**Background**

Packing lines in small and medium plants still stack cartons onto pallets by hand. They need a collaborative palletizing station: a six-axis robot arm that fills two pallet places, one on each side, and works beside people without a fence. It moves from line to line as orders change.

**Goals**

- Stack cartons from 300 x 400 to 330 x 450 mm, up to 230 mm high and 12 kg.
- Carry 20 kg at the wrist, gripper included.
- Fill pallets of 1,000 x 1,200 mm, 160 mm high, to 2.0 m above the floor.
- Place six cartons a minute.
- Keep hold of the carton and keep the arm up after a stop or a mains failure. One person must be able to free someone who is trapped, without mains.

**Constraints**

- 300 stations a year.
- Floor space without pallets: 2.5 x 1.5 m at most. Mass: 500 kg at most.
- Lifted by a truck with forks 100 mm wide. The floor may be drilled for M12 anchors.
- Single-phase 230 V, 3 kW at most. Compressed air at 6 bar is at hand.
- Dry indoor hall. Station IP20, arm IP54.
- Tool face to ISO 9409-1-80-6-M8, so that other grippers fit.
- ISO 10218-1 for the arm. Hard edges of the moving structure close no further than 25 mm on a finger (ISO 13854).
- A pallet pushed home may press with 500 N on the outer end of its stop. A person may lean with 300 N on whatever carries the operator's controls.

# The design

**How high the shoulder must stand**

I start with the farthest carton. The pallets stand 895 mm to each side of the column, so a 300 x 400 mm carton in the far corner has its centre 1,245 mm across and 407 mm along, 1,310 mm from the column. The wrist runs 177 mm beside the arm's plane, which leaves 1,298 mm in that plane.

The gripper hangs 257 mm below the J5 axis. J5 therefore works from 647 mm, on the first layer, to 2,507 mm, when a carton passes over a finished 2.0 m layer with 20 mm to spare.

The upper arm is 825 mm long. The forearm is 746 mm with a 134 mm wrist offset, 758 mm in effect, so the arm reaches 1,583 mm when dead straight. On a fixed column at the best height it would need √(1,298² + 930²) = 1,597 mm. A fixed column loses, and a longer arm would load every joint more. The shoulder has to move.

A single lift stage is the next candidate. Pads and plates add about 315 mm to its stroke when closed, so a stage that raises the foot to 1,665 mm would rest at 990 mm. For the nearest carton of the first layer the forearm would then fold to 103° below level, and the air hose allows J5 only 105°. Two stages of 450 mm bring the closed foot down to 765 mm and that angle to 97°. At the top the arm stretches to 1,435 mm, 91% of its reach.

**The lift**

Three 6063 extrusions, 163, 146 and 129 mm square, slide in each other on greased acetal pads. Linear rails would need room between the profiles that I don't have. Corner pads take the tilting moment and flat pads take J1's torque. Extrusions scatter, so a film shim under each pad sets the play to about 0.02 mm a side. At full stroke the middles of the running faces are 185 mm apart, so one stage's play moves the tool by 0.04 / 185 x 1,700 = 0.4 mm.

Each stage has a braked ball screw drive. The lower nut sits in a bell that drops over its motor, so the motor's 140 mm does not add to the closed height. The weight takes about 1,200 N of the rated 1,500 N. With the arm stretched, pad friction adds as much again, and 2,400 N is above the 2,200 N peak rating. The spindle itself gives 3,600 N at 10 A and would still move, but to stay within the rating the arm has to be drawn in before it is lifted.

The outer profiles end 25 mm below the arm plate, and foam collars fill the gap.

**Six joints from three sizes**

With 20 kg at 1.58 m, J2 holds 310 N·m of load. I estimate the arm's own share at 376 N·m, 686 in all against 760 rated. J3 has the load at 0.758 m and holds 149 + 111 = 260 N·m against 280.

Planetary gears would need several stages at these ratios and would bring backlash. I take hollow strain wave gears with crossed roller bearings, and frameless motors. With a gear efficiency of 0.75, which has to be measured because the motors have at most 3% in hand:

- J1 and J2: 760 / 160 / 0.75 = 6.3 N·m from a 6.5 N·m motor.
- J3: 280 / 120 / 0.75 = 3.1 N·m from a 3.2 N·m motor.
- J4 to J6: 60 / 100 / 0.75 = 0.8 N·m from a 0.8 N·m motor, with nothing to spare.

Power-off brakes hold 10 x 160 = 1,600 N·m at J2 and 5 x 120 = 600 N·m at J3.

At J1 and J2, twelve fitted 6 mm pins carry torque and tilting moment between flange and casting. A torque of 1,080 N·m puts 1,080 / 0.083 / 12 = 1.1 kN on each. A tilting moment as large puts twice that on the worst one, and both together give 2.4 kN, or 86 MPa in shear.

The arm's foot, joint housings and link tubes are A356 sand castings. There are nine patterns, none used more than 600 times a year, which is little work for die casting moulds. The upper tube's waist, 138 mm across with a 5 mm wall, sees 1,080 N·m / 67,000 mm³ = 16 MPa. Split V clamps join tubes to housings, and dowels clock them. Motor cases and shafts are turned, because bearings and gears need true seats. Machining would leave the forearm root with square outer edges. As the arm moves beside people, they are rounded, to 1 mm at the band and to 0.5 mm under the cap.

Power and bus wires run from board to board through the hollow shafts. The air hose stays outside, with a service loop behind the shoulder. It limits J1 to ±150°, and the nearest rear carton needs 142°. Beside the column an energy chain of 40 links follows the lift.

**Gripping from above**

A fork gripper needs room beside the carton, and a full layer has none. I use suction: 23 bellows cups of 40 mm on one extruded chamber. A 300 x 400 mm carton covers 19 cups. At only 0.2 bar of vacuum they hold 19 x 1,257 mm² x 0.02 N/mm² = 478 N against 118 N of weight. Self-closing nipples shut the others. The ejector sucks without current and has a non-return valve.

The gripper overhangs a 400 mm carton by 24 mm at each end. The controller therefore fills each layer before it starts the next, so that the overhang passes above the neighbouring cartons.

**Standing still on the floor**

The base is welded from laser-cut plate and box section, all S235, on a 20 mm floor plate, which alone weighs 86 kg and lies low. The feet stand 318 mm either side of the middle. With 445 kg in all they resist 445 x 9.81 x 0.318 = 1,390 N·m. The stretched arm asks about 690, so at rest the station stands freely. In a hard stop with the lift raised, the arm also pushes sideways at the shoulder, up to 1.9 m above the floor. I estimate that this lifts a foot with 1.5 kN, so an anchor rod beside each foot holds the side beam down.

Folded steel rails stop the pallets and carry their sensors. A post at the rear carries lamp, reset and emergency stop. The mains terminals, isolator and breaker sit between the frame's walls under the front deck, and cables cross those walls in glands. The controller's 230 V lead and other cables also cross the two bulkheads, where bare cut edges could chafe them, so rubber edge strip lines both windows.

**Assembly and service**

The lift is built on the bench from its drives outwards and bolted to the floor plate. Each joint's motor, brake and gear form a cartridge that enters its housing from the front. The arm goes up joint by joint, with wires threaded on the way, and its caps close once all wires are plugged. In service a joint's cap opens with three screws, on J1 to J5 under a peel-off disc, and the front deck lifts off by two handles once its four screws are out, though its earth lead must then be undone.

**Check against the brief**

- Cartons: met. With 12 kg and a gripper of about 5 kg, J3 holds 126 + 111 = 237 of its 280 N·m.
- 20 kg: not shown. With the tool pointing down, J3's 260 N·m leaves under a tenth on estimated arm masses, so the arm has to be weighed. With the tool turned outwards the load lies at least 137 mm further out, which adds 27 N·m: J3 then needs 287 N·m or more, above its rating and for seconds only, so J3 must grow or the controller must limit that time. The lift is rated to raise the load only with the arm drawn in; how far has to be worked out.
- Stack of 2.0 m: met in reach. Clearance round part-filled pallets is to be tested.
- Six cartons a minute: to be tested. Two J1 swings of 142° at 120°/s take 2.4 s of the 10, but contact limits near people may slow the arm.
- Floor space: met, 2,260 x about 1,375 mm of 2,500 x 1,500.
- Mass: met, 350 + 70 for the arm + 5 for the gripper = 425 kg of 500.
- Forks of 100 mm: missed. The openings are 122 mm wide, but the levelling feet stand in them, and the lock nuts under their pads leave only 86 mm. The feet must move outwards by at least 14 mm plus the forks' play, and the front corner plates and the anchor rods must make room for that. After 14 mm alone the front lock nuts would stand 2 mm from the corner plates, where no spanner turns them, so the places of feet, plates and rods have to be worked out together.
- Supply: met on paper. The 48 V and 24 V outputs total 2,480 W, which leaves 520 W for losses.
- IP20: missed at the casing's top, where 68 mm stay open beside the outer profile and a 12.5 mm ball must not pass. The opening needs a soft cover.
- IP54: to be tested. The arm has O-rings at its flanges and foam under its caps, but its V clamps need a seal first.
- Tool face: met in threads, pilot bore, dowel and outside. The tool housing is 99 mm across where the standard has 100, and a gripper that centres on the outside would not fit that. The tool plate is therefore turned to 100 mm, which leaves a small step behind it.
- Finger gap: met at the lift in nominal sizes only. The arm plate stops 25 mm above the profiles, which leaves nothing for tolerances, so the inner profile must be cut longer by as much as they add up to. One corner of the energy chain's bracket, left square, would come within 23 mm of the outer one. It is cut off at 45°, 6 mm along each side, and stays 17.7 mm beside the profile and 19 mm above it, √(17.7² + 19²) = 26 mm away. Between the arm's own links it is to be tested.
- Pallet push: met in the rail, 96 MPa of S235's 235 at its weakest section without floor anchors. Its bolted flange and welds are to be tested.
- Push on the post: met in the post, where 300 N x 0.672 m gives 87 MPa of the same 235 at its foot. Its foot plate, welds and screws are to be tested.
- Stop and mains failure: brakes and ejector are chosen for it, and a battery unit releases one brake at a time. Holding time is to be tested. Freeing a trapped person isn't shown: the force to push each joint by hand has to be worked out, and so does a way to move the lift, whose brakes the unit doesn't reach.
- ISO 10218-1: to be tested.

Some weak spots remain. Cables pass bare edges in the right rail and at J1's wire tube, and one loose cable can touch the tool housing. The two bare edges must be covered with edge strip or a bush, and the loose cable needs a tie. Where the cable rubs in the rail has to be found on a built one, and at J1 the bush must leave the twisting wires their room.

The model below still lacks the moved feet, the covers on these two edges, the cable's tie, the clamps' seals, the casing's soft cover, the longer inner profile and a way to move the lift without mains, and its release waits for them all.

design.py (build123d, millimetres) builds the pieces and their assembly, and ends with product, the parts list, where each made piece names the folder of its shop programs. Its other words: bodies: what moves as one, the first standing still; joins: how the copies of a body hold; joints: a tree, each at 0 in the pose drawn; loose: taken away before the rest moves; stops: copies that meet at the end of a range; couples: gears, screws, belts and cables; cables: drawn only; order: each copy with the way it comes from, and how far; show: about six seconds of the product at work; yearly: how many are made in a year; spec: the ratings, loads, sizes and flows of such a product; drives: what moves each axis; tools: tool points with their payload; unit: two parts of one bought reducer or screw; harnesses: wires and cables with their ends, holds and runs, cut to length; tolerances: datums, sizes and fits that matter, by piece. Part 1 of 5:

FILE: design.py
"""Collaborative palletizing station: a six-axis 20 kg arm with a vacuum gripper, on a telescopic lift between two pallet bays."""

import math
from contextlib import contextmanager
from functools import cache
from typing import NamedTuple

from build123d import *


TURN_J1, TURN_J2, TURN_J3, TURN_J4, TURN_J5, TURN_J6 = -88.6, 13.7, 75.8, -5, 0.5, 5

# Arm: distances between the axes
SHOULDER_HEIGHT, UPPER_ARM, FOREARM, TOOL_REACH = 230, 825, 746, 137

# Fits and threads
SLIP = 0.02  # a side, off the shaft: pilots and bonded seats
PILOT = 0.045  # a side, off the shaft: the large spigots
GRIP = 0.005  # a side, onto the shaft: k5 bearing journals
PRESS = 0.01  # a side, onto the shaft: the wave generator's seat
CENTRING = 0.005  # a side, off the shaft: the motor's pilot in its gear
LEAD_IN = 0.5
JOINT_GAP = 0.5
PANEL_PLAY, PANEL_NUT, PANEL_THREADS = 0.5, 4, {12: (1, 17), 14: (1, 19), 16: (1, 19), 20: (1.5, 24), 25: (1.5, 30)}  # pitch and spanner size of each lock nut
PITCH = {2.5: 0.45, 3: 0.5, 4: 0.7, 5: 0.8, 6: 1, 8: 1.25, 10: 1.5, 12: 1.75, 16: 2}
CLEARANCE = {2.5: 2.9, 3: 3.4, 4: 4.5, 5: 5.5, 6: 6.6, 8: 9, 10: 11, 12: 13.5}
CAP_HEAD = {2.5: 4.5, 3: 5.5, 4: 7, 5: 8.5, 6: 10, 8: 13, 10: 16, 12: 18}
BUTTON_HEAD = {3: 5.7, 4: 7.6, 5: 9.5, 6: 10.5}
G18, G18_PITCH = 9.73, 0.907  # ISO 228 G1/8


class Spindle(NamedTuple):
    """What sits on a motor's hollow shaft; radii and lengths"""
    name: str
    journal: float
    bearing: float
    seal: float
    bore: float
    tube: float
    tube_body: float
    tube_bore: float
    brake: float
    output_track: float
    motor_track: float
    post_circle: float
    screw: float
    board: float
    board_flat: float
    flat: float
    case_screw: tuple
    inner_seal: tuple


LARGE = Spindle("large", journal=17.5, bearing=23.5, seal=21, bore=14, tube=12.5, tube_body=13.5, tube_bore=10.5, brake=40,
                output_track=21, motor_track=30, post_circle=45, screw=3, board=60, board_flat=48, flat=16, case_screw=(4, 16), inner_seal=(17, 4))
SMALL = Spindle("small", journal=10, bearing=16, seal=13, bore=8, tube=7, tube_body=7.5, tube_bore=5.5, brake=27,
                output_track=14.5, motor_track=20.5, post_circle=31, screw=2.5, board=42, board_flat=33, flat=9, case_screw=(3, 10), inner_seal=(10.5, 3))
BEARING_WIDTH, INNER_RING, SEAL_WIDTH, FRONT_WALL, REAR_PLATE = 7, 1.9, 4, 13, 9
SEAL_TRACK = 0.03  # a side, ground off the wire tube: h11 under the inner seal
END_TURNS, END_FLOAT, SHAFT_STEP, BOARD, CASE_PILOT, CASE_DOWEL = 4, 0.1, 0.5, 1.6, 1.5, (4, 10)
READ_HEAD, READ_GAP, OUTPUT_RING, MOTOR_HUB, HUB_SCREW = 0.9, 0.4, 2.2, (-6.2, -2.7), (2, 8)  # encoders, from their tracks' face
BRIDGE_X, BRIDGE_FOOT, BRIDGE_SHELF, SHELF, BRIDGE_SEAT, GAP_PAD, PAD_GAP = (-16, 14), (-53, -41), (-53, -33), 6, 11, 1, 0.8  # heat bridge
POST_ANGLES, RIM_SCREWS, O_RING_SQUEEZE, SEAL_GAP = (60, 180, 300), 12, 0.11, 0.1
RIM_PIN, RIM_PIN_HOLE, RIM_PIN_DROP = (6, 16), 5.98, 2.5  # J1 and J2; a press-fit reamer; from the band's middle, away from the rim's edge
TIE_POST, TIE_POST_ANGLE, TIE_SADDLE, TIE_COLLAR, BUNDLE = {45: 45, 32: 20, 20: 12}, 20, (16, 6, 5), 6.5, {LARGE: 7, SMALL: 5}


class Barrel(NamedTuple):
    """A crowned barrel about Z, measured from the side port's axis."""
    radius: float
    crown: float
    widest: float
    back: float
    edge: float
    seam: float
    recess: float
    wall: float
    seat: float = 0  # bored for the cap's ribs

    def at(self, z):
        return self.radius - self.crown + math.sqrt(self.crown**2 - (z - self.widest) ** 2)


BARREL_45 = Barrel(radius=94, crown=1500, widest=-15, back=150, edge=14, seam=86, recess=58, wall=6, seat=82)
BARREL_32 = Barrel(radius=79, crown=1250, widest=-10, back=123, edge=12, seam=73, recess=53, wall=6, seat=68)
BARREL_20 = Barrel(radius=52.5, crown=800, widest=-3, back=78, edge=5, seam=33, recess=38, wall=4.5, seat=46.5)
BARREL_ELBOW = Barrel(radius=78.5, crown=800, widest=-30, back=84, edge=8, seam=73, recess=0, wall=6)
SEAM_SLANT, CAP_WALL, CAP_RECESS, CAP_DISC = 24, 2.5, 2, 1
FOAM, FOAM_GAP, GASKET, GASKET_GAP = 3, 2, 1, 0.8  # seals, free and squeezed
FOAM_WIDTH, CAP_RIBS, CAP_RIB, CAP_TONGUE, CAP_PLAY, RIB_DRAFT = 3, range(40, 321, 28), 1.6, 4, 0.05, 0.55
CAP_CORNER, RIB_ROOT, RIB_EDGE, GATE_DIMPLE = CAP_WALL / 2, 0.8, 0.3, (5, 8, 0.8)  # radii; the dimple's floor and mouth radius, and its depth
BAND, BAND_SEAT, BAND_STRETCH, STATUS_STEP, STATUS_RADIUS = 2, 1.5, 0.5, 18, 79


class Drive(NamedTuple):
    """One size of joint; z runs from the housing's output face toward the cap"""
    size: int
    ratio: int
    spindle: Spindle
    barrel: Barrel
    rim: float
    band: float
    rim_screw: tuple
    spigot: float
    flange: float
    web: float
    gear: float
    race: float
    cup: float
    roller_width: float
    spline_length: float
    cam_width: float
    gear_circle: float
    gear_screw: tuple
    gear_screws: int
    output_circle: float
    output_screw: tuple
    case_flange: float
    case: float
    shoulder: float
    stator: float
    air_gap: float
    stator_length: float
    brake_length: float

    @property
    def spline_z(self):
        return self.flange + 1 + self.roller_width

    @property
    def case_z(self):
        return self.spline_z + self.spline_length

    @property
    def shoulder_z(self):
        return self.case_z + self.case_flange

    @property
    def stator_z(self):
        return self.case_z + FRONT_WALL + 1

    @property
    def plate_z(self):
        return self.stator_z + self.stator_length + 1

    @property
    def brake_z(self):
        return self.plate_z + REAR_PLATE

    @property
    def post_length(self):
        return self.brake_length + 8

    @property
    def board_z(self):
        return self.brake_z + self.post_length

    @property
    def track_z(self):
        return self.board_z - READ_HEAD - READ_GAP

    @property
    def pilot(self):
        return self.cup + 3

    @property
    def spigot_z(self):
        return -JOINT_GAP - self.band - 2


SIZE_45 = Drive(45, 160, LARGE, BARREL_45, rim=91.5, band=13, rim_screw=(5, 16), spigot=83, flange=8, web=10, gear=85, race=66.5, cup=57,
                roller_width=20, spline_length=37, cam_width=20, gear_circle=78.5, gear_screw=(6, 70), gear_screws=12, output_circle=52,
                output_screw=(10, 25), case_flange=8, case=69.5, shoulder=16, stator=63.5, air_gap=41, stator_length=56, brake_length=32)
SIZE_32 = Drive(32, 120, LARGE, BARREL_32, rim=77, band=13, rim_screw=(5, 16), spigot=69, flange=7, web=9, gear=69, race=51, cup=41,
                roller_width=20, spline_length=27, cam_width=15, gear_circle=63, gear_screw=(5, 60), gear_screws=12, output_circle=38,
                output_screw=(8, 20), case_flange=7, case=54, shoulder=15, stator=47, air_gap=30, stator_length=40, brake_length=22)
SIZE_20 = Drive(20, 100, SMALL, BARREL_20, rim=50, band=9, rim_screw=(3, 10), spigot=44.5, flange=5, web=5, gear=45, race=32, cup=25.5,
                roller_width=12, spline_length=18, cam_width=9, gear_circle=41, gear_screw=(3, 40), gear_screws=8, output_circle=23,
                output_screw=(5, 12), case_flange=5, case=35.5, shoulder=11, stator=30, air_gap=19, stator_length=26, brake_length=12)


class Clamp(NamedTuple):
    """A split ring that draws two V flanges together."""
    radius: float
    screw: int

    @property
    def tip(self):
        return self.radius - 11

    @property
    def root(self):
        return self.radius - 15

    @property
    def bore(self):
        return self.radius - 21


CLAMP_186, CLAMP_154, CLAMP_126, CLAMP_105 = Clamp(93, 5), Clamp(77, 5), Clamp(63, 5), Clamp(52.5, 4)
CLAMP_WIDTH, CLAMP_SPLIT, CLAMP_SEAT, CLAMP_WELL, CLAMP_FLAT, CLAMP_SCREW_INSET = 20, 1, 8, 10, 0.8, 5
V_TIP, V_ANGLE, V_NECK, TUBE_SPIGOT, TUBE_WALL, TUBE_DOWEL = 3, 20, 10.5, 4, 5, 4


class Housing(NamedTuple):
    """A T casting: neck from the crossing of its axes to its own band, port to the next band or clamp."""
    drive: Drive
    barrel: Barrel
    neck: float
    port: float
    clamp: Clamp | None
    cap_post: float

    @property
    def front(self):
        return -self.neck + self.drive.band / 2 + (JOINT_GAP if self.cap_post else 0)

    @property
    def port_radius(self):
        return self.clamp.radius - 1.5 if self.clamp else self.drive.rim

    @property
    def port_shoulder(self):
        return self.port - (V_NECK if self.clamp else self.drive.band / 2)

    @property
    def port_face(self):
        return self.port + (0 if self.clamp else self.drive.band / 2)

    @property
    def post_top(self):
        return self.front + self.drive.board_z + BOARD + self.cap_post


HOUSING_J1 = Housing(SIZE_45, BARREL_45, neck=104, port=110, clamp=None, cap_post=45)
HOUSING_J2 = Housing(SIZE_45, BARREL_45, neck=104, port=108, clamp=CLAMP_186, cap_post=45)
HOUSING_J3 = Housing(SIZE_32, BARREL_32, neck=90, port=108, clamp=CLAMP_154, cap_post=45)
HOUSING_J4 = Housing(SIZE_20, BARREL_20, neck=74, port=78, clamp=CLAMP_105, cap_post=30)
HOUSING_WRIST = Housing(SIZE_20, BARREL_20, neck=69, port=60, clamp=None, cap_post=25)
ELBOW = Housing(SIZE_32, BARREL_ELBOW, neck=76, port=100, clamp=CLAMP_126, cap_post=0)
ELBOW_LIP, ELBOW_SCREW_CIRCLE = 52, 58

# Link tubes: length, and outer radius at the root, the waist and the far end
UPPER_TUBE = (UPPER_ARM - HOUSING_J2.port - HOUSING_J3.port, 90, 69, 75)
FORE_TUBE = (FOREARM - ELBOW.port - HOUSING_J4.port, 59, 48, 50)

# Arm foot
FOOT_RADIUS, FOOT_RIM, FOOT_WAIST, FOOT_BOLT_CIRCLE, FOOT_POCKET = 130, 20, 108, 115, 22
FOOT_BAND = SHOULDER_HEIGHT - HOUSING_J1.neck
FOOT_SOCKET_ANGLE, FOOT_SOCKET_Z, FOOT_SOCKET_FACE, FOOT_PAD_Z = 30, 48, 116, 31

# Tool flange: ISO 9409-1-80-6-M8, z from the tool face
TOOL_FACE, TOOL_RADIUS, TOOL_CIRCLE, TOOL_PILOT, TOOL_DOWEL = 50, 49.5, 40, 25, 8
TOOL_LIGHT, TOOL_PLATE, TOOL_SPIGOT, TOOL_ROOM, TOOL_SCREW_CIRCLE = (11, 18), 22, 46.5, 39, 43
TOOL_BAND = TOOL_REACH - HOUSING_WRIST.neck
TOOL_SOCKET_Z, TOOL_SOCKET_ANGLES = 45, (-90, 90)
TOOL_BOARD_RADIUS, TOOL_BOARD_CIRCLE, TOOL_BOARD_FLAT, TOOL_POST = 35, 29, 28, 5

# Gripper, z from the top of its body
ADAPTER, ADAPTER_CORNER, ADAPTER_SCREW_X = (140, 130, 16), 16, 62
GRIPPER_LENGTH, GRIPPER_WIDTH, GRIPPER_HEIGHT, GRIPPER_X, END_COVER = 426, 130, 52, 22, 10
GRIPPER_WALL, GRIPPER_FLOOR, GRIPPER_RIB, SLOT_Y, SLOT_LIP, SLOT_DEPTH, SLOT_NUT, ADAPTER_WELL = 5, 7, 14, 46, 2.5, 10, 7, 8.5
COVER_SCREWS = [(side * 58, z) for side in (-1, 1) for z in (-16, -44)]
SIDE_GROOVE_Z, GROOVE_MOUTH, COVER_NOTCH = -28, (28, 8, 3), 13
CUP_PITCH, CUP_ROW, CUP_RADIUS, CUP_HEIGHT = 54, 44, 20, 52
CUPS = [((k - (n - 1) / 2) * CUP_PITCH, y) for n, y in ((8, -CUP_ROW), (7, 0), (8, CUP_ROW)) for k in range(n)]
EJECTOR, EJECTOR_X, EJECTOR_SCREW_X, AIR_INLET_AT, GAUGE_AT, MANIFOLD = (116, 60, 24), 112, 42, (204, 24), (206, 57), 8
EJECTOR_WELL, EJECTOR_PORT, EJECTOR_SEAL, EJECTOR_GROOVE = 5, 16, (22, 2), 1.5
HOSE, HOSE_STAND, HOSE_TWIST, HOSE_COLLAR = 38, 55, 7, (24, 48)

# Base; y runs from the front face to the rear
BASE_WIDTH, BASE_LENGTH, DECK_Z, BASE_UNDERSIDE, DECK, DECK_SKIRT, PANEL = 746, 1350, 212, 16, 3, 60, 4
DECK_PLAY, DECK_SCREW_DROP = 2, 44  # a side, between skirt and frame; below the frame's top
FLOOR_WIDTH, FLOOR_PLATE, WALL_PLATE, TOP_PLATE, CORNER_PLATE, BEAM, PAD = 410, 20, 10, 12, 20, (80, 100, 8), 16
FRAME_LENGTH, FRAME_TOP, FLOOR_Z = BASE_LENGTH - 2 * PANEL, DECK_Z - DECK, BASE_UNDERSIDE + FLOOR_PLATE
FRAME_SIDE, WALL_OUTSIDE, BEAM_UNDERSIDE = BASE_WIDTH / 2 - DECK - DECK_PLAY, FLOOR_WIDTH / 2 + WALL_PLATE, FRAME_TOP - BEAM[1]
BULKHEADS_Y, OUTRIGGERS_Y, DECK_SEAM = (460, 840), (310, 460, 840, 1120), 480
BULKHEAD_WINDOW, EDGE_STRIP = (0, 110, 360, 90, 15), (1.5, 8)  # the strip's thickness, and its lap on the plate
FRONT_DECK_SCREWS, REAR_DECK_SCREWS = (160, 400), (560, 900, 1260)
LEVELLER_X, LEVELLER_Y = 318, 45
LEVELLER_THREAD, HOLD_DOWN_Y, HOLD_DOWN_HOLE, HOLD_DOWN_ACCESS = (28, 128), 110, 16, 30
FORK_OPENING, MAINS_OPENING = (218, 340, 93), (282, 175)
FAN_AT, FAN_CUTOUT, FAN_SCREWS, AIR_PORT_AT, BEAM_VENT = (-128, 110), 92, 104, (-272, 149), (-325, 180, 7)
TRAY_AT, TRAY, TRAY_SHEET = (54, 113), (168, 112, 35), 2
LINE_SOCKETS = [(x, z) for x in (68, 118) for z in (70, 104, 138)]
NETWORK_AT, ISOLATOR_AT, LINE_CUTOUT = (20, 138), (18, 84), (28, 16)
DIN_Y, DIN_LENGTH, DIN_SCREW_X, EARTH_AT, REAR_EARTH_AT, GLAND_AT, TIE_MOUNT = 260, 360, 172, (60, 150), (-120, 1180), (165, 160), (20, 6)
SENSOR_GLAND_AT = (32, 124)
REAR_HATCH, REAR_HATCH_Z, CASING_HATCH, CASING_HATCH_AT, HATCH_LAP, WELD_NUT = (330, 166), 112, (280, 430), (15, 250), 20, (9, 4)

# Pallet rails; x from the station's middle
RAIL_END, RAIL_Z, RAIL_HEIGHT, RAIL_DEPTH, RAIL_SHEET, RAIL_RIB = 1130, 20, 130, 50, 4, 720
RAIL_WINDOW, RAIL_WEB_HOLES, RAIL_FLANGE_HOLES, RAIL_SLOT_X = (930, 62, 90, 40), (530, 830), (592, 1046), 450
RAIL_SCREWS_Z, RAIL_SCREW_Y, RAIL_CABLE, RAIL_PLATE, RAIL_FLANGE, SENSOR_Y = (36, 58, 80), 24, (28, 133), 6, 12, 30

# Column casing, controller and post
COLUMN_Y, CASING, CASING_TOP, CASING_SHEET, CASING_CORNER = 655, (380, 336), 708, 2, 26
CASING_OPENING, CASING_RELIEF = (-90, 150, -95, 100), (64, 180, 72, 160)
CASING_TABS_Y, TAB_REACH, CASING_LID, LID_ROUND = (-125, 140), 8, 6, 5
CONTROLLER, SPACER_DEPTH = (345, 170, 422), 38
CONTROLLER_Y = COLUMN_Y + CASING[1] / 2 + SPACER_DEPTH + CONTROLLER[1] / 2
POST_Y, POST, POST_SHEET, POST_TOP, POST_HEAD, POST_FOOT = 1245, (50, 40), 3, 850, 100, (110, 90, 6)
LAMP, LAMP_Y, RESET_Z = (50, 50, 36), 75, 745
LAMP_STUD, EARTH_STUD, EARTH_WASHER = (12, 9), (5, 10), 1.8
RELEASE, RELEASE_AT, RELEASE_EAR = (90, 110, 80), (130, 1260), 11

# Lift: across flats, the corner chamfers outside and inside, and the wall of each profile; z from the floor
LIFT_OUTER, LIFT_MIDDLE, LIFT_INNER = (163, 4, 16, 6.5), (146, 15, 26, 6.5), (129, 25, 43, 5)
LIFT_STROKE, LIFT_PLATE, STAGE_PLATE, ARM_PLATE = 450, 12, 10, 15
FOOT_Z = 765
FINGER_GAP, COLLAR = 25, 12
LIFT_Z = FLOOR_Z + LIFT_PLATE
STAGE_Z, LIFT_TOP, SLEEVE_TOP = LIFT_Z + STAGE_PLATE, FOOT_Z - ARM_PLATE - LIFT_PLATE, FOOT_Z - ARM_PLATE - FINGER_GAP
LIFT_BASE, LIFT_BOLT, OUTER_PORT, MIDDLE_PORT, INNER_PORT, PORT_SPREAD, TOP_DOWEL, DOWEL_POSITION = 240, 102, 72.5, 59, 45, 10, (8, 40), 0.08
GLIDE_WIDE, GLIDE_NARROW, GLIDE_CORNER, GLIDE_SPAN, GLIDE_FACE, GLIDE_RELIEF, GLIDE_PLAY = 112, 76, 20, (-40, 8), 30, 0.15, 0.02
GLIDE_SHIM, SHIM_HOLE = 0.3, 10.5
GLIDE_LOW, GLIDE_HIGH = STAGE_Z + 1 - GLIDE_SPAN[0], SLEEVE_TOP - 1 + GLIDE_SPAN[0]
PEG, PEG_BORE, PEG_LENGTH, PEG_GRIP, PEGS_X = 10, 6, 5, 0.08, {GLIDE_WIDE: (-20, 20), GLIDE_NARROW: (-11, 11), GLIDE_CORNER: (0,)}
LOWER_DRIVE_X, UPPER_DRIVE_X, LIFT_MOTOR, BALL_NUT, NUT_NOSE, NUT_THREAD = -25, 31, (26, 140), (16, 40), 12, 26
NUT_SEAT = LIFT_MOTOR[1] + 4 + BALL_NUT[1]
BELL_RADIUS, BELL_FLANGE, MOTOR_FLOAT, MOTOR_WELL = 33.5, (42, 5), 0.75, (10.5, 5.5)
LOOP_X, RISER_X, ANCHOR_Z, HOSE_START = 134, 4, 615, (108, 104)
HOSE_CLAMP_AT, HOSE_EAR_ROOT, HOSE_EAR = (HOSE_START[0], 185), (20, 90), 56
CHAIN, CHAIN_ROOM, CHAIN_RADIUS, CHAIN_PITCH, CHAIN_END, CHAIN_CLAMP, CHAIN_SCREWS = (38, 28), (25, 23), 90, 30, 20, 21, (-15, 15)
CHAIN_LINKS, CHAIN_NOTCH, NOTCH_BOLT_Y = 40, (111, 88, 5), 80  # the notch's floor, length and corner radius, and the bolt behind it
BRACKET_SHEET, BRACKET_X, BRACKET_Y, BRACKET_NOTCH = 6, (90, 124), 24, (99, 88)

# Pallets and cartons
PALLET, PALLET_X, PALLET_Y = (1000, 1200, 162), 895, 62
CARTON, HELD_CARTON, CARTON_GAP = (313, 408, 226), (330, 450, 232), 3

UP, DOWN, RIGHT, LEFT, BACK, FRONT = (0, 0, 1), (0, 0, -1), (1, 0, 0), (-1, 0, 0), (0, 1, 0), (0, -1, 0)
ON_BASE = (Align.CENTER, Align.CENTER, Align.MIN)
HANGING = (Align.CENTER, Align.CENTER, Align.MAX)


# ---------------------------------------------------------------- features


class Holes(NamedTuple):
    """Like holes: each place is a mouth and the way in. A tapped hole is d = its major diameter, as deep as its thread."""
    places: list
    d: float
    depth: float
    pitch: float = 0
    through: bool = False
    sink: float = 0
    reamed: bool = False


def polar(radius, angle):
    return radius * math.cos(math.radians(angle)), radius * math.sin(math.radians(angle))


def slope(angle):
    return math.tan(math.radians(angle))


def circle_of(radius, count, start=0):
    return [polar(radius, start + 360 * k / count) for k in range(count)]


def corners(x, y):
    return [(x, y), (-x, y), (-x, -y), (x, -y)]


def axial(points, z, way):
    return [((x, y, z), way) for x, y in points]


def radial(radius, z, angles):
    return [((*polar(radius, a), z), (*polar(-1, a), 0)) for a in angles]


def tapped(places, m, depth, through=False, pitch=0):
    return Holes(places, m, depth, pitch or PITCH[m], through)


def cleared(places, m, depth, sunk=False):
    return Holes(places, CLEARANCE[m], depth, through=True, sink=2.24 * m if sunk else 0)


def drill(*patterns):
    for holes in patterns:
        with Locations(*[Plane(at, z_dir=way) for at, way in holes.places]):
            with Locations((0, 0, -1)):
                Cylinder(holes.d / 2, holes.depth + 1 + holes.through, align=ON_BASE, mode=Mode.SUBTRACT)
                if holes.sink:
                    Cone(holes.sink / 2 + 1, 1, holes.sink / 2, align=ON_BASE, mode=Mode.SUBTRACT)
            if holes.pitch and not holes.through:
                Cylinder((holes.d - holes.pitch) / 2, holes.depth + 2 * holes.pitch, align=ON_BASE, mode=Mode.SUBTRACT)


def outline_sketch(points, plane=Plane.XY):
    area = sum(a[0] * b[1] - b[0] * a[1] for a, b in zip(points, [*points[1:], points[0]]))
    with BuildSketch(plane) as sketch:
        Polygon(*(points if area > 0 else points[::-1]), align=None)
    return sketch.sketch


def turned(outline, about=Axis.Z, mode=Mode.ADD):
    """Revolves an outline of (radius, length along the axis)."""
    revolve(outline_sketch(outline, Plane.XZ if about == Axis.Z else Plane.ZX), about, mode=mode)


def ring(inner, outer, start, end):
    return [(inner, start), (outer, start), (outer, end), (inner, end)]


def chamfered(*points):
    """An outline in which a third number breaks that corner."""
    out = []
    for before, (r, z, *size), after in zip([points[-1], *points], points, [*points[1:], points[0]]):
        for other in (before, after) if size else ():
            step = size[0] / math.dist((r, z), other[:2])
            out.append((r + (other[0] - r) * step, z + (other[1] - z) * step))
        if not size:
            out.append((r, z))
    return out


def block(x, y, z, mode=Mode.ADD):
    """A box between two values on each axis."""
    with Locations(tuple(sum(span) / 2 for span in (x, y, z))):
        Box(*(abs(span[1] - span[0]) for span in (x, y, z)), mode=mode)


def round_piece(outline, *patterns):
    with BuildPart() as piece:
        turned(outline)
        drill(*patterns)
    return piece.part


def plate(sketch, thickness, *patterns):
    with BuildPart() as piece:
        extrude(sketch, thickness)
        drill(*patterns)
    return piece.part


def point(frame, *xyz):
    return [round(v, 4) for v in (frame * Pos(*xyz)).position]


def heading(frame, way):
    return [round(v, 7) for v in (frame * Pos(*way)).position - frame.position]


# ---------------------------------------------------------------- standard parts


@cache
def make_screw(standard, m, length):
    with BuildPart() as screw:
        tip = [(0, -length), (m / 2 - 0.3, -length), (m / 2, 0.3 - length)]
        if standard == "ISO4762":
            head, top, key = CAP_HEAD[m] / 2, m, 0.8 * m
            turned([*tip, (m / 2, 0), (head, 0), (head, 0.9 * m), (0.9 * head, m), (0, m)])
        elif standard == "ISO7380":
            head, top, key = BUTTON_HEAD[m] / 2, 0.55 * m, 0.6 * m
            turned([*tip, (m / 2, 0), (head, 0), (head, 0.1 * m), (0.8 * head, 0.35 * m), (0.45 * head, top), (0, top)])
        elif standard == "ISO4026":
            top, key = 0, 0.45 * m
            turned([*tip, (m / 2, 0), (0, 0)])
        else:
            top, key = 0, 0.6 * m
            turned([*tip, (m / 2, -0.62 * m), (1.12 * m, 0), (0, 0)])
        with BuildSketch(Plane.XY.offset(top)):
            RegularPolygon(key / 2, 6, major_radius=False)
        extrude(amount=-0.4 * m, mode=Mode.SUBTRACT)
    return screw.part


@cache
def make_dowel(d, length):
    return round_piece(chamfered((0, 0), (d / 2, 0, 0.4), (d / 2, length, 0.4), (0, length)))


@cache
def make_standoff(m, length):
    with BuildPart() as standoff:
        with BuildSketch():
            RegularPolygon(m - 0.25, 6, major_radius=False)
        extrude(amount=length)
        Cylinder(m / 2, 6, align=HANGING)
        with Locations((0, 0, length)):
            Cylinder(m / 2, min(7, length - 1), align=HANGING, mode=Mode.SUBTRACT)
    return standoff.part


# ---------------------------------------------------------------- arm: castings and covers


def barrel_sketch(barrel, start, inset=0, past=0):
    """Half the barrel's section, on the side away from the port; past lengthens it and leaves its edge square."""
    top = barrel.back - inset + past
    with BuildSketch(Plane.XZ.rotated((0, 0, 180))) as sketch:
        with BuildLine():
            side = [(barrel.at(z) - inset, z) for z in (start, (start + top) / 2, top)]
            ThreePointArc(*side)
            Polyline(side[2], (0, top), (0, start), side[0])
        make_face()
        if not past:
            fillet(sketch.vertices().group_by(Axis.Y)[-1].sort_by(Axis.X)[-1], barrel.edge - inset)
    return sketch.sketch


def port_blend(housing):
    """The side port, lofted from its round mouth until it runs into the barrel on a tangent."""
    barrel, radius, mouth = housing.barrel, housing.port_radius, housing.port_shoulder
    flare = 1 + min(mouth - barrel.radius + 2, 8) / radius

    def section(t):
        for angle in range(90, 450, 10):
            y, z = polar(radius, angle)
            wrap, r = math.radians(84) * y / radius, barrel.at(z * flare) - 0.4
            corner = Vector(min((r - y * math.sin(wrap)) / math.cos(wrap), mouth - 2), y, z)
            yield Vector(mouth, y, z) * (1 - t) ** 2 + corner * 2 * t * (1 - t) + Vector(r * math.cos(wrap), r * math.sin(wrap), z * flare) * t * t

    def loop(points):
        return Wire([Edge.make_spline(list(points), periodic=True, parameters=list(range(37)))])

    loops = [loop(section(k / 6)) for k in range(7)]
    buried = loop(Vector(0, 0.8 * p.Y, 0.8 * p.Z) for p in section(1))
    return Solid(Shell([Face(loops[0]), *Shell.make_loft(loops).faces(), *Shell.make_loft([loops[-1], buried], True).faces(), Face(buried)])).fix()


@cache
def skin(housing):
    with BuildPart() as body:
        revolve(barrel_sketch(housing.barrel, housing.front - 25, past=5), Axis.Z)
        add(port_blend(housing))
    return body.part


def seam_plane(barrel):
    slant = SEAM_SLANT if barrel.recess else 0
    return Plane(Pos(0, 0, barrel.seam) * Rot(0, -slant, 0))


def socket_outline(drive, middle):
    """The rim that takes an output flange, outside then inside, from its shoulder; middle is the band's."""
    shoulder, face, seat = middle - drive.band / 2, middle + drive.band / 2, drive.rim - BAND_SEAT
    outside = [(seat, shoulder), (seat, face - 0.3), (seat - 0.3, face)]
    inside = [(drive.spigot + LEAD_IN, face), (drive.spigot, face - LEAD_IN), (drive.spigot, shoulder - 2), (drive.spigot - 2.5, shoulder - 2)]
    return outside, inside


def v_flange(clamp, face):
    """The outside of a V flange, from its neck to its face."""
    flank = V_TIP + (clamp.tip - clamp.root) * slope(V_ANGLE)
    return [(clamp.root, face - V_NECK), (clamp.root, face - flank), (clamp.tip, face - V_TIP), (clamp.tip, face - 0.3), (clamp.tip - 0.3, face)]


def port_outline(housing):
    clamp, face = housing.clamp, housing.port_face
    if not clamp:
        return socket_outline(housing.drive, housing.port)
    return v_flange(clamp, face), [(clamp.bore + LEAD_IN, face), (clamp.bore, face - LEAD_IN), (clamp.bore, face - TUBE_SPIGOT - 1), (clamp.bore - 2.5, face - TUBE_SPIGOT - 1)]


def port_room(housing, end):
    """The cored hollow of the side port, out to end"""
    throat = port_outline(housing)[1][-1][0]
    if not housing.clamp:
        return [(0, 0), (throat, 0), (throat, end), (0, end + 2)]
    wide, wall = housing.port_radius - housing.barrel.wall - 2.5, housing.port_shoulder - 7
    return [(0, 0), (wide, 0), (wide, wall - 6), (wide - 4, wall - 1), (throat, wall), (throat, end), (0, end + 2)]


def seam_z(barrel, x):
    return barrel.seam + x * slope(SEAM_SLANT)


def cap_seat_z(barrel):
    """Where the bore for the cap's ribs ends"""
    return seam_z(barrel, -barrel.seat) - CAP_TONGUE - 4


def barrel_room(housing, start, end, stock=0):
    """The hollow along the barrel, from start to end, with stock left in the bore"""
    barrel, drive = housing.barrel, housing.drive
    if housing is ELBOW:
        throat, lip = drive.spigot - 2.5, barrel.seam - 8
        side = [(throat, start), (throat, housing.front + 6), (barrel.at(-40) - barrel.wall, -40), (barrel.at(20) - barrel.wall, 20),
                (barrel.at(lip) - barrel.wall, lip - 4), (barrel.at(lip) - barrel.wall - 4, lip), (ELBOW_LIP, lip), (ELBOW_LIP, end)]
    else:
        step, low = housing.front + drive.shoulder_z + drive.shoulder / 2, cap_seat_z(barrel)
        cored = barrel.at(low) - barrel.wall
        side = [(drive.gear - stock, start), (drive.gear - stock, step), (barrel.at(step) - barrel.wall, step),
                (cored, low - cored + barrel.seat), (barrel.seat - stock, low + stock), (barrel.seat - stock, end)]
    return [(0, start - 3), *side, (0, end + 3)]


@cache
def room(housing, reach=10, stock=0):
    """All that is hollow in a casting; the gear's shoulder bridges the side port"""
    drive = housing.drive
    with BuildPart() as hollow:
        turned(barrel_room(housing, -housing.neck - reach, housing.barrel.back + reach, stock))
        turned(port_room(housing, housing.port_face + reach), Axis.X)
        if housing is not ELBOW:
            seat = housing.front + drive.shoulder_z
            turned(chamfered((drive.case + 1.5, seat - 2), (drive.gear + 5, seat - 2, 2), (drive.gear + 5, seat + drive.shoulder),
                             (drive.case + 1.5, seat + drive.shoulder, 1)), mode=Mode.SUBTRACT)
            if not stock:
                turned(ring(0, drive.gear, seat - 3, seat))
    return hollow.part


def socket_frame(housing):
    """Where the neighbour's output flange sits: at the band's middle, z toward its drive."""
    return Pos(0, 0, -housing.neck) * Rot(180, 0, 0) if housing is ELBOW else Pos(housing.port, 0, 0) * Rot(0, 90, 0)


RIM_ANGLES = [(k + 0.5) * 360 / RIM_SCREWS for k in range(RIM_SCREWS)]


def rim_holes(drive, frame):
    """Countersunk holes under the band"""
    seat = drive.rim - BAND_SEAT
    places = [(point(frame, *at), heading(frame, way)) for at, way in radial(seat, 0, RIM_ANGLES)]
    return cleared(places, drive.rim_screw[0], seat - drive.spigot, sunk=True)


def rim_pin_holes(frame, radius, depth):
    """At J1 and J2 a fitted pin between each two screws carries the tilting moment and the torque without play
    Rim and flange are screwed up, reamed together, and stay a pair. Each one's jig lists its own part of the holes"""
    places = radial(radius, -RIM_PIN_DROP, [angle - RIM_ANGLES[0] for angle in RIM_ANGLES])
    return Holes([(point(frame, *at), heading(frame, way)) for at, way in places], RIM_PIN_HOLE, depth, through=True, reamed=True)


def socket_pin_holes(frame):
    seat = SIZE_45.rim - BAND_SEAT
    return rim_pin_holes(frame, seat, seat - SIZE_45.spigot)


def housing_holes(housing):
    drive, clamp, holes = housing.drive, housing.clamp, []
    if housing is ELBOW:
        holes.append(tapped(axial([polar(ELBOW_SCREW_CIRCLE, a) for a in POST_ANGLES], housing.barrel.seam, DOWN), 3, 8, through=True))
    else:
        seat = housing.front + drive.shoulder_z
        holes.append(tapped(axial(gear_screw_points(drive), seat, UP), drive.gear_screw[0], drive.shoulder, through=True))
        holes.append(Holes(axial([(0, drive.gear_circle)], seat, UP), CASE_DOWEL[0] + 0.2, 6, reamed=True))  # clocks the cartridge
    if housing is ELBOW or not clamp:
        holes.append(rim_holes(drive, socket_frame(housing)))
    if housing is HOUSING_J1:
        holes.append(socket_pin_holes(socket_frame(housing)))
    if clamp:
        # Wrist 1 has a second dowel hole, which sets its axis parallel to the elbow's
        angles = (90, 180) if housing is HOUSING_J4 else (0,)
        holes.append(Holes([((housing.port, *polar(clamp.bore + 3.2, a)), LEFT) for a in angles], TUBE_DOWEL + 0.05, 5, reamed=True))
    return holes


def edge_round_sketch(barrel, end, radius):
    """What a turned radius takes off a barrel's edge; the radius is negative at the upper end"""
    size, r = abs(radius), barrel.at(end + radius) + 0.01
    with BuildSketch(Plane.XZ) as sketch:
        with Locations((r, end)):
            Rectangle(2 * size, 2 * size)
        with Locations((r - size, end + 0.98 * radius)):
            Circle(size, mode=Mode.SUBTRACT)
    return sketch.sketch


@cache
def make_housing(housing):
    drive = housing.drive
    with BuildPart() as casting:
        add(skin(housing))
        split(bisect_by=Plane.XY.offset(housing.front))
        split(bisect_by=seam_plane(housing.barrel), keep=Keep.BOTTOM)
        outside, inside = port_outline(housing)
        turned([(0, outside[0][1] - 1), (outside[0][0], outside[0][1] - 1), *outside[1:], (0, housing.port_face)], Axis.X)
        turned([(0, housing.port_face), *inside[:-1], (0, inside[-1][1])], Axis.X, Mode.SUBTRACT)
        if housing is ELBOW:
            outside, inside = ([(r, -z) for r, z in side] for side in socket_outline(drive, housing.neck))
            turned([(0, housing.front), *outside, (0, outside[-1][1])])
            turned([(0, inside[0][1]), *inside[:-1], (0, inside[-1][1])], mode=Mode.SUBTRACT)
            for edge_z, radius in ((housing.front, 1), (housing.barrel.seam, -0.5)):
                revolve(edge_round_sketch(housing.barrel, edge_z, radius), Axis.Z, mode=Mode.SUBTRACT)
        else:
            turned([(0, housing.front), (drive.gear + 0.6, housing.front), (drive.gear - 0.6, housing.front + 2), (0, housing.front + 2)], mode=Mode.SUBTRACT)
            turned(seal_groove(housing), mode=Mode.SUBTRACT)
        add(room(housing), mode=Mode.SUBTRACT)
        drill(*housing_holes(housing))
    return casting.part


def screw_wells(points, m, top, floor):
    """Drafted wells that bring a cap's screws down to what they hold it on"""
    radius, depth = CAP_HEAD[m] / 2 + 0.6, top - floor
    with Locations(*[(x, y, floor) for x, y in points]):
        Cone(radius + 1.8, radius + 1.8 + depth * slope(2), depth - 1, align=ON_BASE)
        Cylinder(CLEARANCE[m] / 2, depth, align=ON_BASE, mode=Mode.SUBTRACT)
        with Locations((0, 0, CAP_WALL)):
            Cone(radius, radius + depth * slope(2), depth, align=ON_BASE, mode=Mode.SUBTRACT)


def cap_screw_points(housing):
    return [polar(ELBOW_SCREW_CIRCLE if housing is ELBOW else housing.drive.spindle.post_circle, a) for a in POST_ANGLES]


@cache
def cap_dome(housing, inset):
    """The cap's outside, or with its wall as inset the room under it."""
    barrel, top = housing.barrel, housing.barrel.back - inset
    with BuildPart() as dome:
        revolve(barrel_sketch(barrel, -2, inset), Axis.Z)
        if barrel.recess:
            # The gate lies in a dimple under the disc, which its vestige does not reach
            floor, (flat, mouth, depth) = top - CAP_RECESS, GATE_DIMPLE
            turned([(0, floor - depth), (flat, floor - depth), (mouth, floor), (barrel.recess + inset / 2, floor), (barrel.recess + inset / 2 + 3, top + 1), (0, top + 1)],
                   mode=Mode.SUBTRACT)
        if housing is HOUSING_J1:
            step = top - STATUS_STEP
            turned([(STATUS_RADIUS - inset, step), (100, step), (100, top), (STATUS_RADIUS - inset - 0.6, top)], mode=Mode.SUBTRACT)
            inside = [(STATUS_RADIUS - inset, top - 1), (barrel.at(step) - inset, step)] if inset else [(STATUS_RADIUS, step)]
            fillet([dome.edges().sort_by(lambda edge: edge.distance_to((0, r, z)))[0] for r, z in inside], CAP_CORNER)
    return dome.part


STATUS_LEAD = (*polar(STATUS_RADIUS + 2.2, 20), BARREL_45.back - STATUS_STEP)
KEYPAD_LEAD = (-14, -14, BARREL_20.back - CAP_RECESS)
CAP_LEADS = {HOUSING_J1: STATUS_LEAD, HOUSING_WRIST: KEYPAD_LEAD}


@cache
def cap_rib(housing, angle):
    """A drafted blade from the cap's top to the end of its tongue"""
    barrel, top = housing.barrel, housing.barrel.back
    inner = STATUS_RADIUS - 0.5 if housing is HOUSING_J1 else max(barrel.seat - 5, housing.drive.spindle.board + 1)
    foot = seam_z(barrel, polar(barrel.seat, angle)[0]) - CAP_TONGUE
    flare = (top - foot) * slope(RIB_DRAFT)
    with BuildPart() as rib:
        root = Pos(0, 0, top) * Rot(0, 0, angle) * oblong((inner - flare, barrel.radius + 5), about(0, CAP_RIB + 2 * flare), RIB_EDGE + flare)
        extrude(root, foot - top - CAP_TONGUE, taper=RIB_DRAFT)
    return rib.part


def rib_foot(housing, angle):
    """Its step stands on the casting's rim inside the gasket, and its tongue fits the bore: a push on the cap goes into the casting"""
    barrel, side = housing.barrel, Plane.XZ.rotated((0, 0, angle))
    rim, top = seam_z(barrel, polar(barrel.seat, angle)[0]), barrel.back
    end = rim - CAP_TONGUE
    with BuildPart() as foot:
        extrude(outline_sketch(ring(0, barrel.at(rim) - FOAM_WIDTH - 0.6, end, top), side), 2 * CAP_RIB, both=True)
        split(bisect_by=seam_plane(barrel))
        extrude(outline_sketch(chamfered((0, end), (barrel.seat - CAP_PLAY, end, 1), (barrel.seat - CAP_PLAY, top), (0, top)), side), 2 * CAP_RIB, both=True)
        add(cap_rib(housing, angle), mode=Mode.INTERSECT)
        split(bisect_by=seam_plane(barrel).offset(FOAM_GAP), keep=Keep.BOTTOM)
    return foot.part


def cap_room(housing):
    """The hollow between the ribs, rounded at their roots"""
    dome = Rot(0, 0, 180) * cap_dome(housing, CAP_WALL)
    with BuildPart() as hollow:
        add(dome)
        split(bisect_by=seam_plane(housing.barrel).offset(FOAM_GAP - 1))
        add([cap_rib(housing, angle) for angle in CAP_RIBS], mode=Mode.SUBTRACT)
        fillet(hollow.edges(Select.NEW).filter_by(lambda edge: dome.shell().distance_to(edge @ 0.5) < 0.01), RIB_ROOT)
    return hollow.part


@cache
def make_cap(housing):
    barrel = housing.barrel
    with BuildPart() as cap:
        add(cap_dome(housing, 0))
        split(bisect_by=seam_plane(barrel).offset(FOAM_GAP))
        if housing is ELBOW:
            add(cap_dome(housing, CAP_WALL), mode=Mode.SUBTRACT)
            screw_wells(cap_screw_points(housing), 3, barrel.back, barrel.seam)
        else:
            add(cap_room(housing), mode=Mode.SUBTRACT)
            add([rib_foot(housing, angle) for angle in CAP_RIBS])
            screw_wells(cap_screw_points(housing), housing.drive.spindle.screw, barrel.back - CAP_RECESS, housing.post_top)
            ceiling = cap.faces().filter_by(Plane.XY).filter_by_position(Axis.Z, *about(barrel.back - CAP_RECESS - CAP_WALL, 0.1))[0]
            fillet(ceiling.inner_wires().edges().filter_by(lambda edge: edge.radius < GATE_DIMPLE[1] - 1), CAP_CORNER)
        if housing in CAP_LEADS:
            drill(Holes([(CAP_LEADS[housing], DOWN)], 3.4, CAP_WALL, through=True))
    return cap.part


@cache
def make_cap_disc(barrel):
    """Self-adhesive; it is peeled off to reach the cap's screws."""
    return round_piece(ring(0, barrel.recess - 0.5, 0, CAP_DISC))


def make_wrist_keypad():
    """Keys for enabling, hand guiding and the gripper"""
    with BuildPart() as keypad:
        add(make_cap_disc(BARREL_20))
        with Locations((0, 0, CAP_DISC)), PolarLocations(20, 3):
            Cone(9, 7.5, 0.8, align=ON_BASE)
        drill(Holes(axial(cap_screw_points(HOUSING_WRIST), 0, UP), 6, CAP_DISC, through=True))
    return keypad.part


@cache
def make_cap_gasket(barrel):
    """Follows the slanted rim, in the seam's plane"""
    reach = barrel.radius * slope(SEAM_SLANT)
    near, far = (barrel.at(barrel.seam + way * reach) / math.cos(math.radians(SEAM_SLANT)) for way in (1, -1))
    with BuildSketch() as sketch:
        with Locations(((near - far) / 2, 0)):
            Ellipse((near + far) / 2 - 0.3, barrel.at(barrel.seam) - 0.3)
            Ellipse((near + far) / 2 - 0.3 - FOAM_WIDTH, barrel.at(barrel.seam) - 0.3 - FOAM_WIDTH, mode=Mode.SUBTRACT)
    return plate(sketch.sketch, FOAM)


def make_root_gasket():
    rim = BARREL_ELBOW.at(BARREL_ELBOW.seam)
    return round_piece(ring(rim - 4, rim - 0.3, 0, FOAM))


@cache
def make_band(drive):
    seat, half = drive.rim - BAND_SEAT, drive.band / 2 - 0.2
    bore, crest = seat - BAND_STRETCH, seat + BAND
    return round_piece([(bore, -half), (crest - 0.4, -half), (crest, 0), (crest - 0.4, half), (bore, half)])


def make_status_ring():
    return round_piece(chamfered((STATUS_RADIUS + 0.1, 0, CAP_CORNER), (86.5, 0), (85.5, 9, 1), (STATUS_RADIUS + 0.1, 9)))


def tube_end(clamp):
    """A link tube's V flange and spigot; its face is at 0."""
    spigot = clamp.bore - SLIP
    return [*v_flange(clamp, 0), (spigot, 0), (spigot, TUBE_SPIGOT - LEAD_IN), (spigot - LEAD_IN, TUBE_SPIGOT)]

def waisted_sketch(tube, root_end, far_end, inset=0, margin=V_NECK):
    """Half a solid section: an arc through the waist between two ends, each given from the arc to the axis."""
    length, root, waist, far = tube
    with BuildSketch(Plane.XZ) as sketch:
        with BuildLine():
            side = [(root - inset, margin), (waist - min(inset, TUBE_WALL), 0.55 * length), (far - inset, length - margin)]
            ThreePointArc(*side)
            Polyline(side[2], *[(r, length + z) for r, z in far_end], *[(r, -z) for r, z in root_end[::-1]], side[0])
        make_face()
    return sketch.sketch


def tube_room_sketch(tube, root, far, reach=10):
    ends = [[(clamp.bore - 4, -V_NECK - 7), (clamp.bore - 4, reach), (0, reach + 2)] for clamp in (root, far)]
    return waisted_sketch(tube, *ends, inset=TUBE_WALL + 2, margin=V_NECK + 11)


def tube_holes(tube, root, far):
    """Dowel holes that clock the tube on its neighbours"""
    near_side, far_side = (-1, 1) if tube is UPPER_TUBE else (1, -1)
    places = [((near_side * (root.bore + 3.2), 0, 0), UP), ((far_side * (far.bore + 3.2), 0, tube[0]), DOWN)]
    return Holes(places, TUBE_DOWEL, 6, reamed=True)


@cache
def make_link_tube(tube, root, far):
    with BuildPart() as link:
        revolve(waisted_sketch(tube, *[[*tube_end(clamp), (0, TUBE_SPIGOT)] for clamp in (root, far)]), Axis.Z)
        revolve(tube_room_sketch(tube, root, far), Axis.Z, mode=Mode.SUBTRACT)
        drill(tube_holes(tube, root, far))
    return link.part


def clamp_outline(clamp):
    half, inner, floor = CLAMP_WIDTH / 2, clamp.root + 0.5, clamp.tip + 0.5
    mouth, bottom = (V_TIP + (clamp.tip - r) * slope(V_ANGLE) for r in (inner, floor))
    return chamfered((inner, -half), (clamp.radius, -half, 1), (clamp.radius, half, 1), (inner, half),
                     (inner, mouth), (floor, bottom), (floor, -bottom), (inner, -mouth))


def clamp_holes(clamp):
    x = clamp.radius - CLAMP_SCREW_INSET
    return [cleared([((x, CLAMP_SPLIT, 0), BACK)], clamp.screw, CLAMP_SEAT - CLAMP_SPLIT),
            tapped([((-x, CLAMP_SPLIT, 0), BACK)], clamp.screw, 9),
            tapped([((0, clamp.radius - CLAMP_FLAT, 0), FRONT)], 6, 10, through=True)]


@cache
def make_clamp_half(clamp):
    with BuildPart() as half:
        turned(clamp_outline(clamp))
        block((-100, 100), (CLAMP_SPLIT, clamp.radius - CLAMP_FLAT), (-20, 20), Mode.INTERSECT)
        drill(Holes([((clamp.radius - CLAMP_SCREW_INSET, clamp.radius, 0), FRONT)], CLAMP_WELL, clamp.radius - CLAMP_SEAT), *clamp_holes(clamp))
    return half.part


FOOT_BOLTS, FOOT_DOWELS = circle_of(FOOT_BOLT_CIRCLE, 6), circle_of(FOOT_BOLT_CIRCLE, 2, 90)
FOOT_ROOM = [(96, 0), (84, 55), (SIZE_45.spigot - 2.5, FOOT_BAND - 8.5)]
FOOT_SEATS = Holes(axial(FOOT_BOLTS, FOOT_RIM + 2, DOWN), 22, 2)
FOOT_HOLES = [cleared(axial(FOOT_BOLTS, FOOT_RIM, DOWN), 12, FOOT_RIM),
              Holes(axial(FOOT_DOWELS, 0, UP), 8.05, 10, reamed=True),
              rim_holes(SIZE_45, Pos(0, 0, FOOT_BAND)), socket_pin_holes(Pos(0, 0, FOOT_BAND)),
              tapped(radial(FOOT_SOCKET_FACE, FOOT_SOCKET_Z, [FOOT_SOCKET_ANGLE]), 20, 36, through=True, pitch=1.5)]


@cache
def foot_body(stock=0):
    """The flared outside with its bolt pockets and the socket's pad."""
    shoulder = FOOT_BAND - SIZE_45.band / 2
    with BuildPart() as body:
        with BuildSketch(Plane.XZ.rotated((0, 0, 90))):
            with BuildLine():
                flare = [(FOOT_RADIUS - 0.6, FOOT_RIM + 2), (104, 62), (92, FOOT_WAIST)]
                ThreePointArc(*flare)
                Polyline(flare[2], (SIZE_45.rim, shoulder), (0, shoulder), (0, -stock), (FOOT_RADIUS, -stock), flare[0])
            make_face()
        revolve(axis=Axis.Z)
        with BuildSketch(Plane.XY.offset(FOOT_RIM).rotated((0, 0, FOOT_SOCKET_ANGLE))):
            with Locations((100, 0)):
                RectangleRounded(2 * (FOOT_SOCKET_FACE - 97), 44, 5)
        extrude(amount=48, taper=2)
        with BuildSketch(Plane.XY.offset(FOOT_RIM + 1.8)):
            with PolarLocations(FOOT_BOLT_CIRCLE + 13, 6):
                RectangleRounded(60, 2 * FOOT_POCKET, FOOT_POCKET - 2)
        extrude(amount=85, taper=-1.5, mode=Mode.SUBTRACT)
    return body.part


def make_arm_foot():
    outside, inside = socket_outline(SIZE_45, FOOT_BAND)
    with BuildPart() as foot:
        add(foot_body())
        turned([(0, outside[0][1]), *outside, (0, outside[-1][1])])
        turned([(0, inside[0][1]), *inside, *FOOT_ROOM[1::-1], (0, 0)], mode=Mode.SUBTRACT)
        with Locations(Rot(0, 0, FOOT_SOCKET_ANGLE)):
            block((FOOT_SOCKET_FACE, 140), (-60, 60), (FOOT_PAD_Z, 80), Mode.SUBTRACT)
        drill(FOOT_SEATS, *FOOT_HOLES)
    return foot.part


# ---------------------------------------------------------------- arm: joint drives


def gear_screw_points(drive):
    return circle_of(drive.gear_circle, drive.gear_screws, 180 / drive.gear_screws)


def output_screw_points(drive):
    return circle_of(drive.output_circle, 8)


def plate_screw_points(drive):
    return circle_of((drive.case + drive.stator) / 2, 4, 45)


def brake_screw_points(spindle):
    return circle_of(spindle.brake - 3.2, 3, 60)


def post_points(spindle):
    return [polar(spindle.post_circle, a) for a in POST_ANGLES]


def case_screw_points(drive):
    return circle_of(drive.gear_circle - 1, 2)


def tie_post_point(drive):
    return polar(drive.case - 4, TIE_POST_ANGLE)


BRIDGE_SCREWS = [(x, sum(BRIDGE_FOOT) / 2) for x in (BRIDGE_X[0] + 4.5, BRIDGE_X[1] - 4.5)]


def o_ring(drive):
    """Bore as fitted, cord and place of the ring that seals an output flange. It stands still in the housing, and the greased steel rim runs in it."""
    cord = 2 if drive.spindle is LARGE else 1.5
    return 2 * (drive.gear - SEAL_GAP) - O_RING_SQUEEZE * cord, cord, drive.flange / 2 + 0.4


def seal_groove(housing):
    lip, (_, cord, z) = housing.drive.gear - SEAL_GAP, o_ring(housing.drive)
    return ring(lip, lip + (1 - O_RING_SQUEEZE) * cord, *about(housing.front + z, 1.25 * cord))


def output_flange_outline(drive):
    spindle = drive.spindle
    rim, spigot, pilot, web = drive.gear - SEAL_GAP, drive.spigot - PILOT, spindle.tube + 5 - SLIP, drive.flange - drive.web
    recess, step = drive.rim - BAND_SEAT - drive.rim_screw[1] - 1, -JOINT_GAP if spigot > rim else 0
    blend = LEAD_IN * (abs(spigot - rim) < 0.4)
    return chamfered((spindle.tube, web, 0.3), (recess, web), (recess, drive.spigot_z, LEAD_IN), (spigot, drive.spigot_z, LEAD_IN), (spigot, step), (rim, step + blend),
                     (rim, drive.flange, 0.8), (pilot, drive.flange), (pilot, drive.flange + 8, LEAD_IN), (spindle.tube, drive.flange + 8, 0.2))


def output_flange_holes(drive):
    m, length = drive.rim_screw
    wall, band = drive.spigot - (drive.rim - BAND_SEAT - length - 1), -JOINT_GAP - drive.band / 2
    return [cleared(axial(output_screw_points(drive), drive.flange, DOWN), drive.output_screw[0], drive.web),
            tapped(radial(drive.spigot, band, RIM_ANGLES), m, wall, through=True), *[rim_pin_holes(Pos(0, 0, band), drive.spigot, wall)] * (drive is SIZE_45)]


@cache
def make_output_flange(drive):
    return round_piece(output_flange_outline(drive), *output_flange_holes(drive))


def seal_track(drive):
    """From and to of the wire tube's hardened and ground stretch."""
    return drive.flange + 8, shaft_flats(drive)[0][0] + 2


def wire_tube_outline(drive):
    """A nut draws one shoulder onto the output flange; the other seats the encoder ring. Tube and ring come out together, toward the cap."""
    spindle, start, end = drive.spindle, drive.flange - drive.web - PANEL_NUT - 1.5, drive.board_z + BOARD + 0.5
    seat, front, rear = spindle.tube - SLIP, drive.flange + 8, drive.track_z - OUTPUT_RING
    return chamfered((spindle.tube_bore, start, 0.3), (seat, start, 0.6), (seat, front), (spindle.tube_body, front), (spindle.tube_body, rear), (seat, rear),
                     (seat, end, LEAD_IN), (spindle.tube_bore, end, 0.3))


def wire_tube_thread(drive):
    m, web = round(2 * drive.spindle.tube), drive.flange - drive.web
    return thread(True, m, PANEL_THREADS[m][0], web - PANEL_NUT - 1.5, web + 3)


@cache
def make_wire_tube(drive):
    body = drive.spindle.tube_body
    with BuildPart() as tube:
        turned(wire_tube_outline(drive))
        turned(ring(body - SEAL_TRACK, body + 1, *seal_track(drive)), mode=Mode.SUBTRACT)
    return tube.part


def roller_track(drive, radius):
    """The V in which the crossed rollers run."""
    middle, half = drive.spline_z - drive.roller_width / 2, drive.roller_width / 5
    return [(radius, middle - half), (radius + half, middle), (radius, middle + half)]


@cache
def make_roller_outer_ring(drive):
    m, race, start, points = drive.gear_screw[0], drive.race + 0.03, drive.flange + 1, gear_screw_points(drive)
    outline = [(race, start), *roller_track(drive, race), (race, drive.spline_z), (drive.gear - PILOT, drive.spline_z), (drive.gear - PILOT, start)]
    return round_piece(outline, cleared(axial(points, start, UP), m, drive.roller_width), Holes(axial(points, start, UP), CAP_HEAD[m] + 0.6, m))


@cache
def make_roller_inner_ring(drive):
    bore, (m, length) = drive.spindle.tube + 5, drive.output_screw
    outline = [(bore, drive.flange), (drive.race, drive.flange), *roller_track(drive, drive.race), (drive.race, drive.spline_z), (bore, drive.spline_z)]
    return round_piece(outline, Holes(axial(output_screw_points(drive), drive.flange, UP), m, length - drive.web + 3))


@cache
def make_flexspline(drive):
    bore, boss, z, end = drive.spindle.tube + 5, 0.65 * drive.cup, drive.spline_z, drive.case_z - 2
    return round_piece([(bore, z), (boss, z), (boss, z + 2), (drive.cup, z + 2), (drive.cup, end), (drive.cup - 1, end), (drive.cup - 1, z + 3), (bore, z + 3)])


@cache
def make_circular_spline(drive):
    teeth, skirt, outer, recess = drive.case_z - 2 - drive.cam_width, drive.race + 2, drive.gear - PILOT, drive.case_z - CASE_PILOT - 0.3
    outline = chamfered((skirt, drive.spline_z), (outer, drive.spline_z), (outer, drive.case_z), (drive.pilot, drive.case_z, 0.2), (drive.pilot, recess),
                        (drive.cup + 0.1, recess), (drive.cup + 0.1, teeth), (skirt, teeth))
    return round_piece(outline, cleared(axial(gear_screw_points(drive), drive.spline_z, UP), drive.gear_screw[0], drive.spline_length),
                       Holes(axial(case_screw_points(drive), drive.case_z, DOWN), drive.spindle.case_screw[0], 11))


def keyed_hub(spindle, outline, start, end):
    """A turned piece whose bore has the shaft's flat."""
    seat = spindle.journal - SHAFT_STEP
    with BuildPart() as hub:
        turned(outline)
        block((spindle.flat + SLIP, seat + 0.1), about(0, 0.7 * seat), (start, end))
    return hub.part


@cache
def make_wave_generator(drive):
    """Its collar takes the seal that shuts the hollow shaft off from the gear's grease; retaining compound seals its seat."""
    end, outer, (seal, width) = drive.case_z - 2, drive.cup - 1.1, drive.spindle.inner_seal
    start, race, bore = end - drive.cam_width, 0.78 * outer, drive.spindle.journal - SHAFT_STEP
    collar = [*[(bore, start), (seal, start)] * (seal > bore), (seal, start - width + 0.3), (seal + 0.3, start - width), (seal + 3, start - width), (seal + 3, start)]
    outline = [*collar, (race, start), (race, start + 1), (outer - 2, start + 1), (outer - 2, start), (outer, start),
               (outer, end), (outer - 2, end), (outer - 2, end - 1), (race, end - 1), (race, end), (bore, end)]
    return keyed_hub(drive.spindle, outline, start, end)


def motor_case_outline(drive):
    spindle, z, wall = drive.spindle, drive.case_z, drive.case_z + FRONT_WALL
    lip, stack, floor = spindle.journal + INNER_RING + 0.5, drive.stator_z + END_TURNS, wall - BEARING_WIDTH - END_FLOAT
    return chamfered((spindle.seal, z - CASE_PILOT, LEAD_IN), (drive.pilot - CENTRING, z - CASE_PILOT, 0.3), (drive.pilot - CENTRING, z),
                     (drive.gear - PILOT, z), (drive.gear - PILOT, drive.shoulder_z, 1), (drive.case, drive.shoulder_z),
                     (drive.case, drive.plate_z, 0.3), (drive.stator, drive.plate_z, 0.3), (drive.stator, stack), (drive.stator - 1.5, stack),
                     (drive.stator - 1.5, wall), (spindle.bearing, wall, LEAD_IN), (spindle.bearing, floor), (lip, floor),
                     (lip, z + SEAL_WIDTH), (spindle.seal, z + SEAL_WIDTH))


def motor_case_holes(drive):
    return [cleared(axial(gear_screw_points(drive), drive.case_z, UP), drive.gear_screw[0], drive.case_flange),
            cleared(axial(case_screw_points(drive), drive.shoulder_z, DOWN), drive.spindle.case_screw[0], drive.case_flange, sunk=True),
            Holes(axial([(0, drive.gear_circle)], drive.case_z, UP), CASE_DOWEL[0], drive.case_flange, through=True, reamed=True),
            tapped(axial(plate_screw_points(drive), drive.plate_z, DOWN), drive.spindle.screw, 8)]


LEAD_NOTCH = (12, 6)


@cache
def make_motor_case(drive):
    with BuildPart() as case:
        turned(motor_case_outline(drive))
        block((drive.stator - 3, drive.case + 1), (-LEAD_NOTCH[0] / 2, LEAD_NOTCH[0] / 2), (drive.plate_z - LEAD_NOTCH[1], drive.plate_z), Mode.SUBTRACT)
        drill(*motor_case_holes(drive))
    return case.part


@cache
def make_stator(drive):
    start, end, outer, inner = drive.stator_z, drive.stator_z + drive.stator_length, drive.stator - SLIP, drive.air_gap + 0.3
    low, high = start + END_TURNS, end - END_TURNS
    with BuildPart() as stator:
        turned([(inner + 1, start), (outer - 3, start), (outer - 3, low), (outer, low), (outer, high), (outer - 3, high), (outer - 3, end),
                (inner + 1, end), (inner + 1, high), (inner, high), (inner, low), (inner + 1, low)])
        block((outer - 5, drive.case), (0.1 - LEAD_NOTCH[0] / 2, LEAD_NOTCH[0] / 2 - 0.1), (high - 0.8, end - 0.7))
    return stator.part


@cache
def make_rotor(drive):
    return round_piece(ring(drive.spindle.journal + 1.5, drive.air_gap - 0.3, drive.stator_z + END_TURNS, drive.stator_z + drive.stator_length - END_TURNS))


def shaft_flats(drive):
    """From and to of the flats under the wave generator, and under the brake hub and encoder ring."""
    return (drive.case_z - 2 - drive.cam_width, drive.case_z - 2), (drive.brake_z + 2, drive.track_z + MOTOR_HUB[1])


def rotor_shaft_outline(drive, stock=0):
    """stock is left on the journals and the wave generator's seat for grinding."""
    spindle, (nose, tail), wall, stack = drive.spindle, shaft_flats(drive), drive.case_z + FRONT_WALL, drive.stator_z + END_TURNS
    seat, journal, body = spindle.journal - SHAFT_STEP - SLIP, spindle.journal + GRIP + stock, spindle.journal + 1.5 - SLIP
    cam = spindle.journal - SHAFT_STEP + PRESS + stock
    return chamfered((spindle.bore, nose[0]), (cam, nose[0], 0.3), (cam, nose[1]), (journal, nose[1], 0.2), (journal, wall), (body, wall), (body, wall + 2),
                     (body + 2, wall + 2), (body + 2, stack), (body, stack), (body, drive.plate_z, 0.3), (journal, drive.plate_z), (journal, tail[0], 0.3),
                     (seat, tail[0]), (seat, tail[1], 0.3), (spindle.bore, tail[1], 0.3))


@cache
def make_rotor_shaft(drive):
    flat = drive.spindle.flat
    with BuildPart() as shaft:
        turned(rotor_shaft_outline(drive))
        for span in shaft_flats(drive):
            block((flat, flat + 2), (-8, 8), span, Mode.SUBTRACT)
    return shaft.part
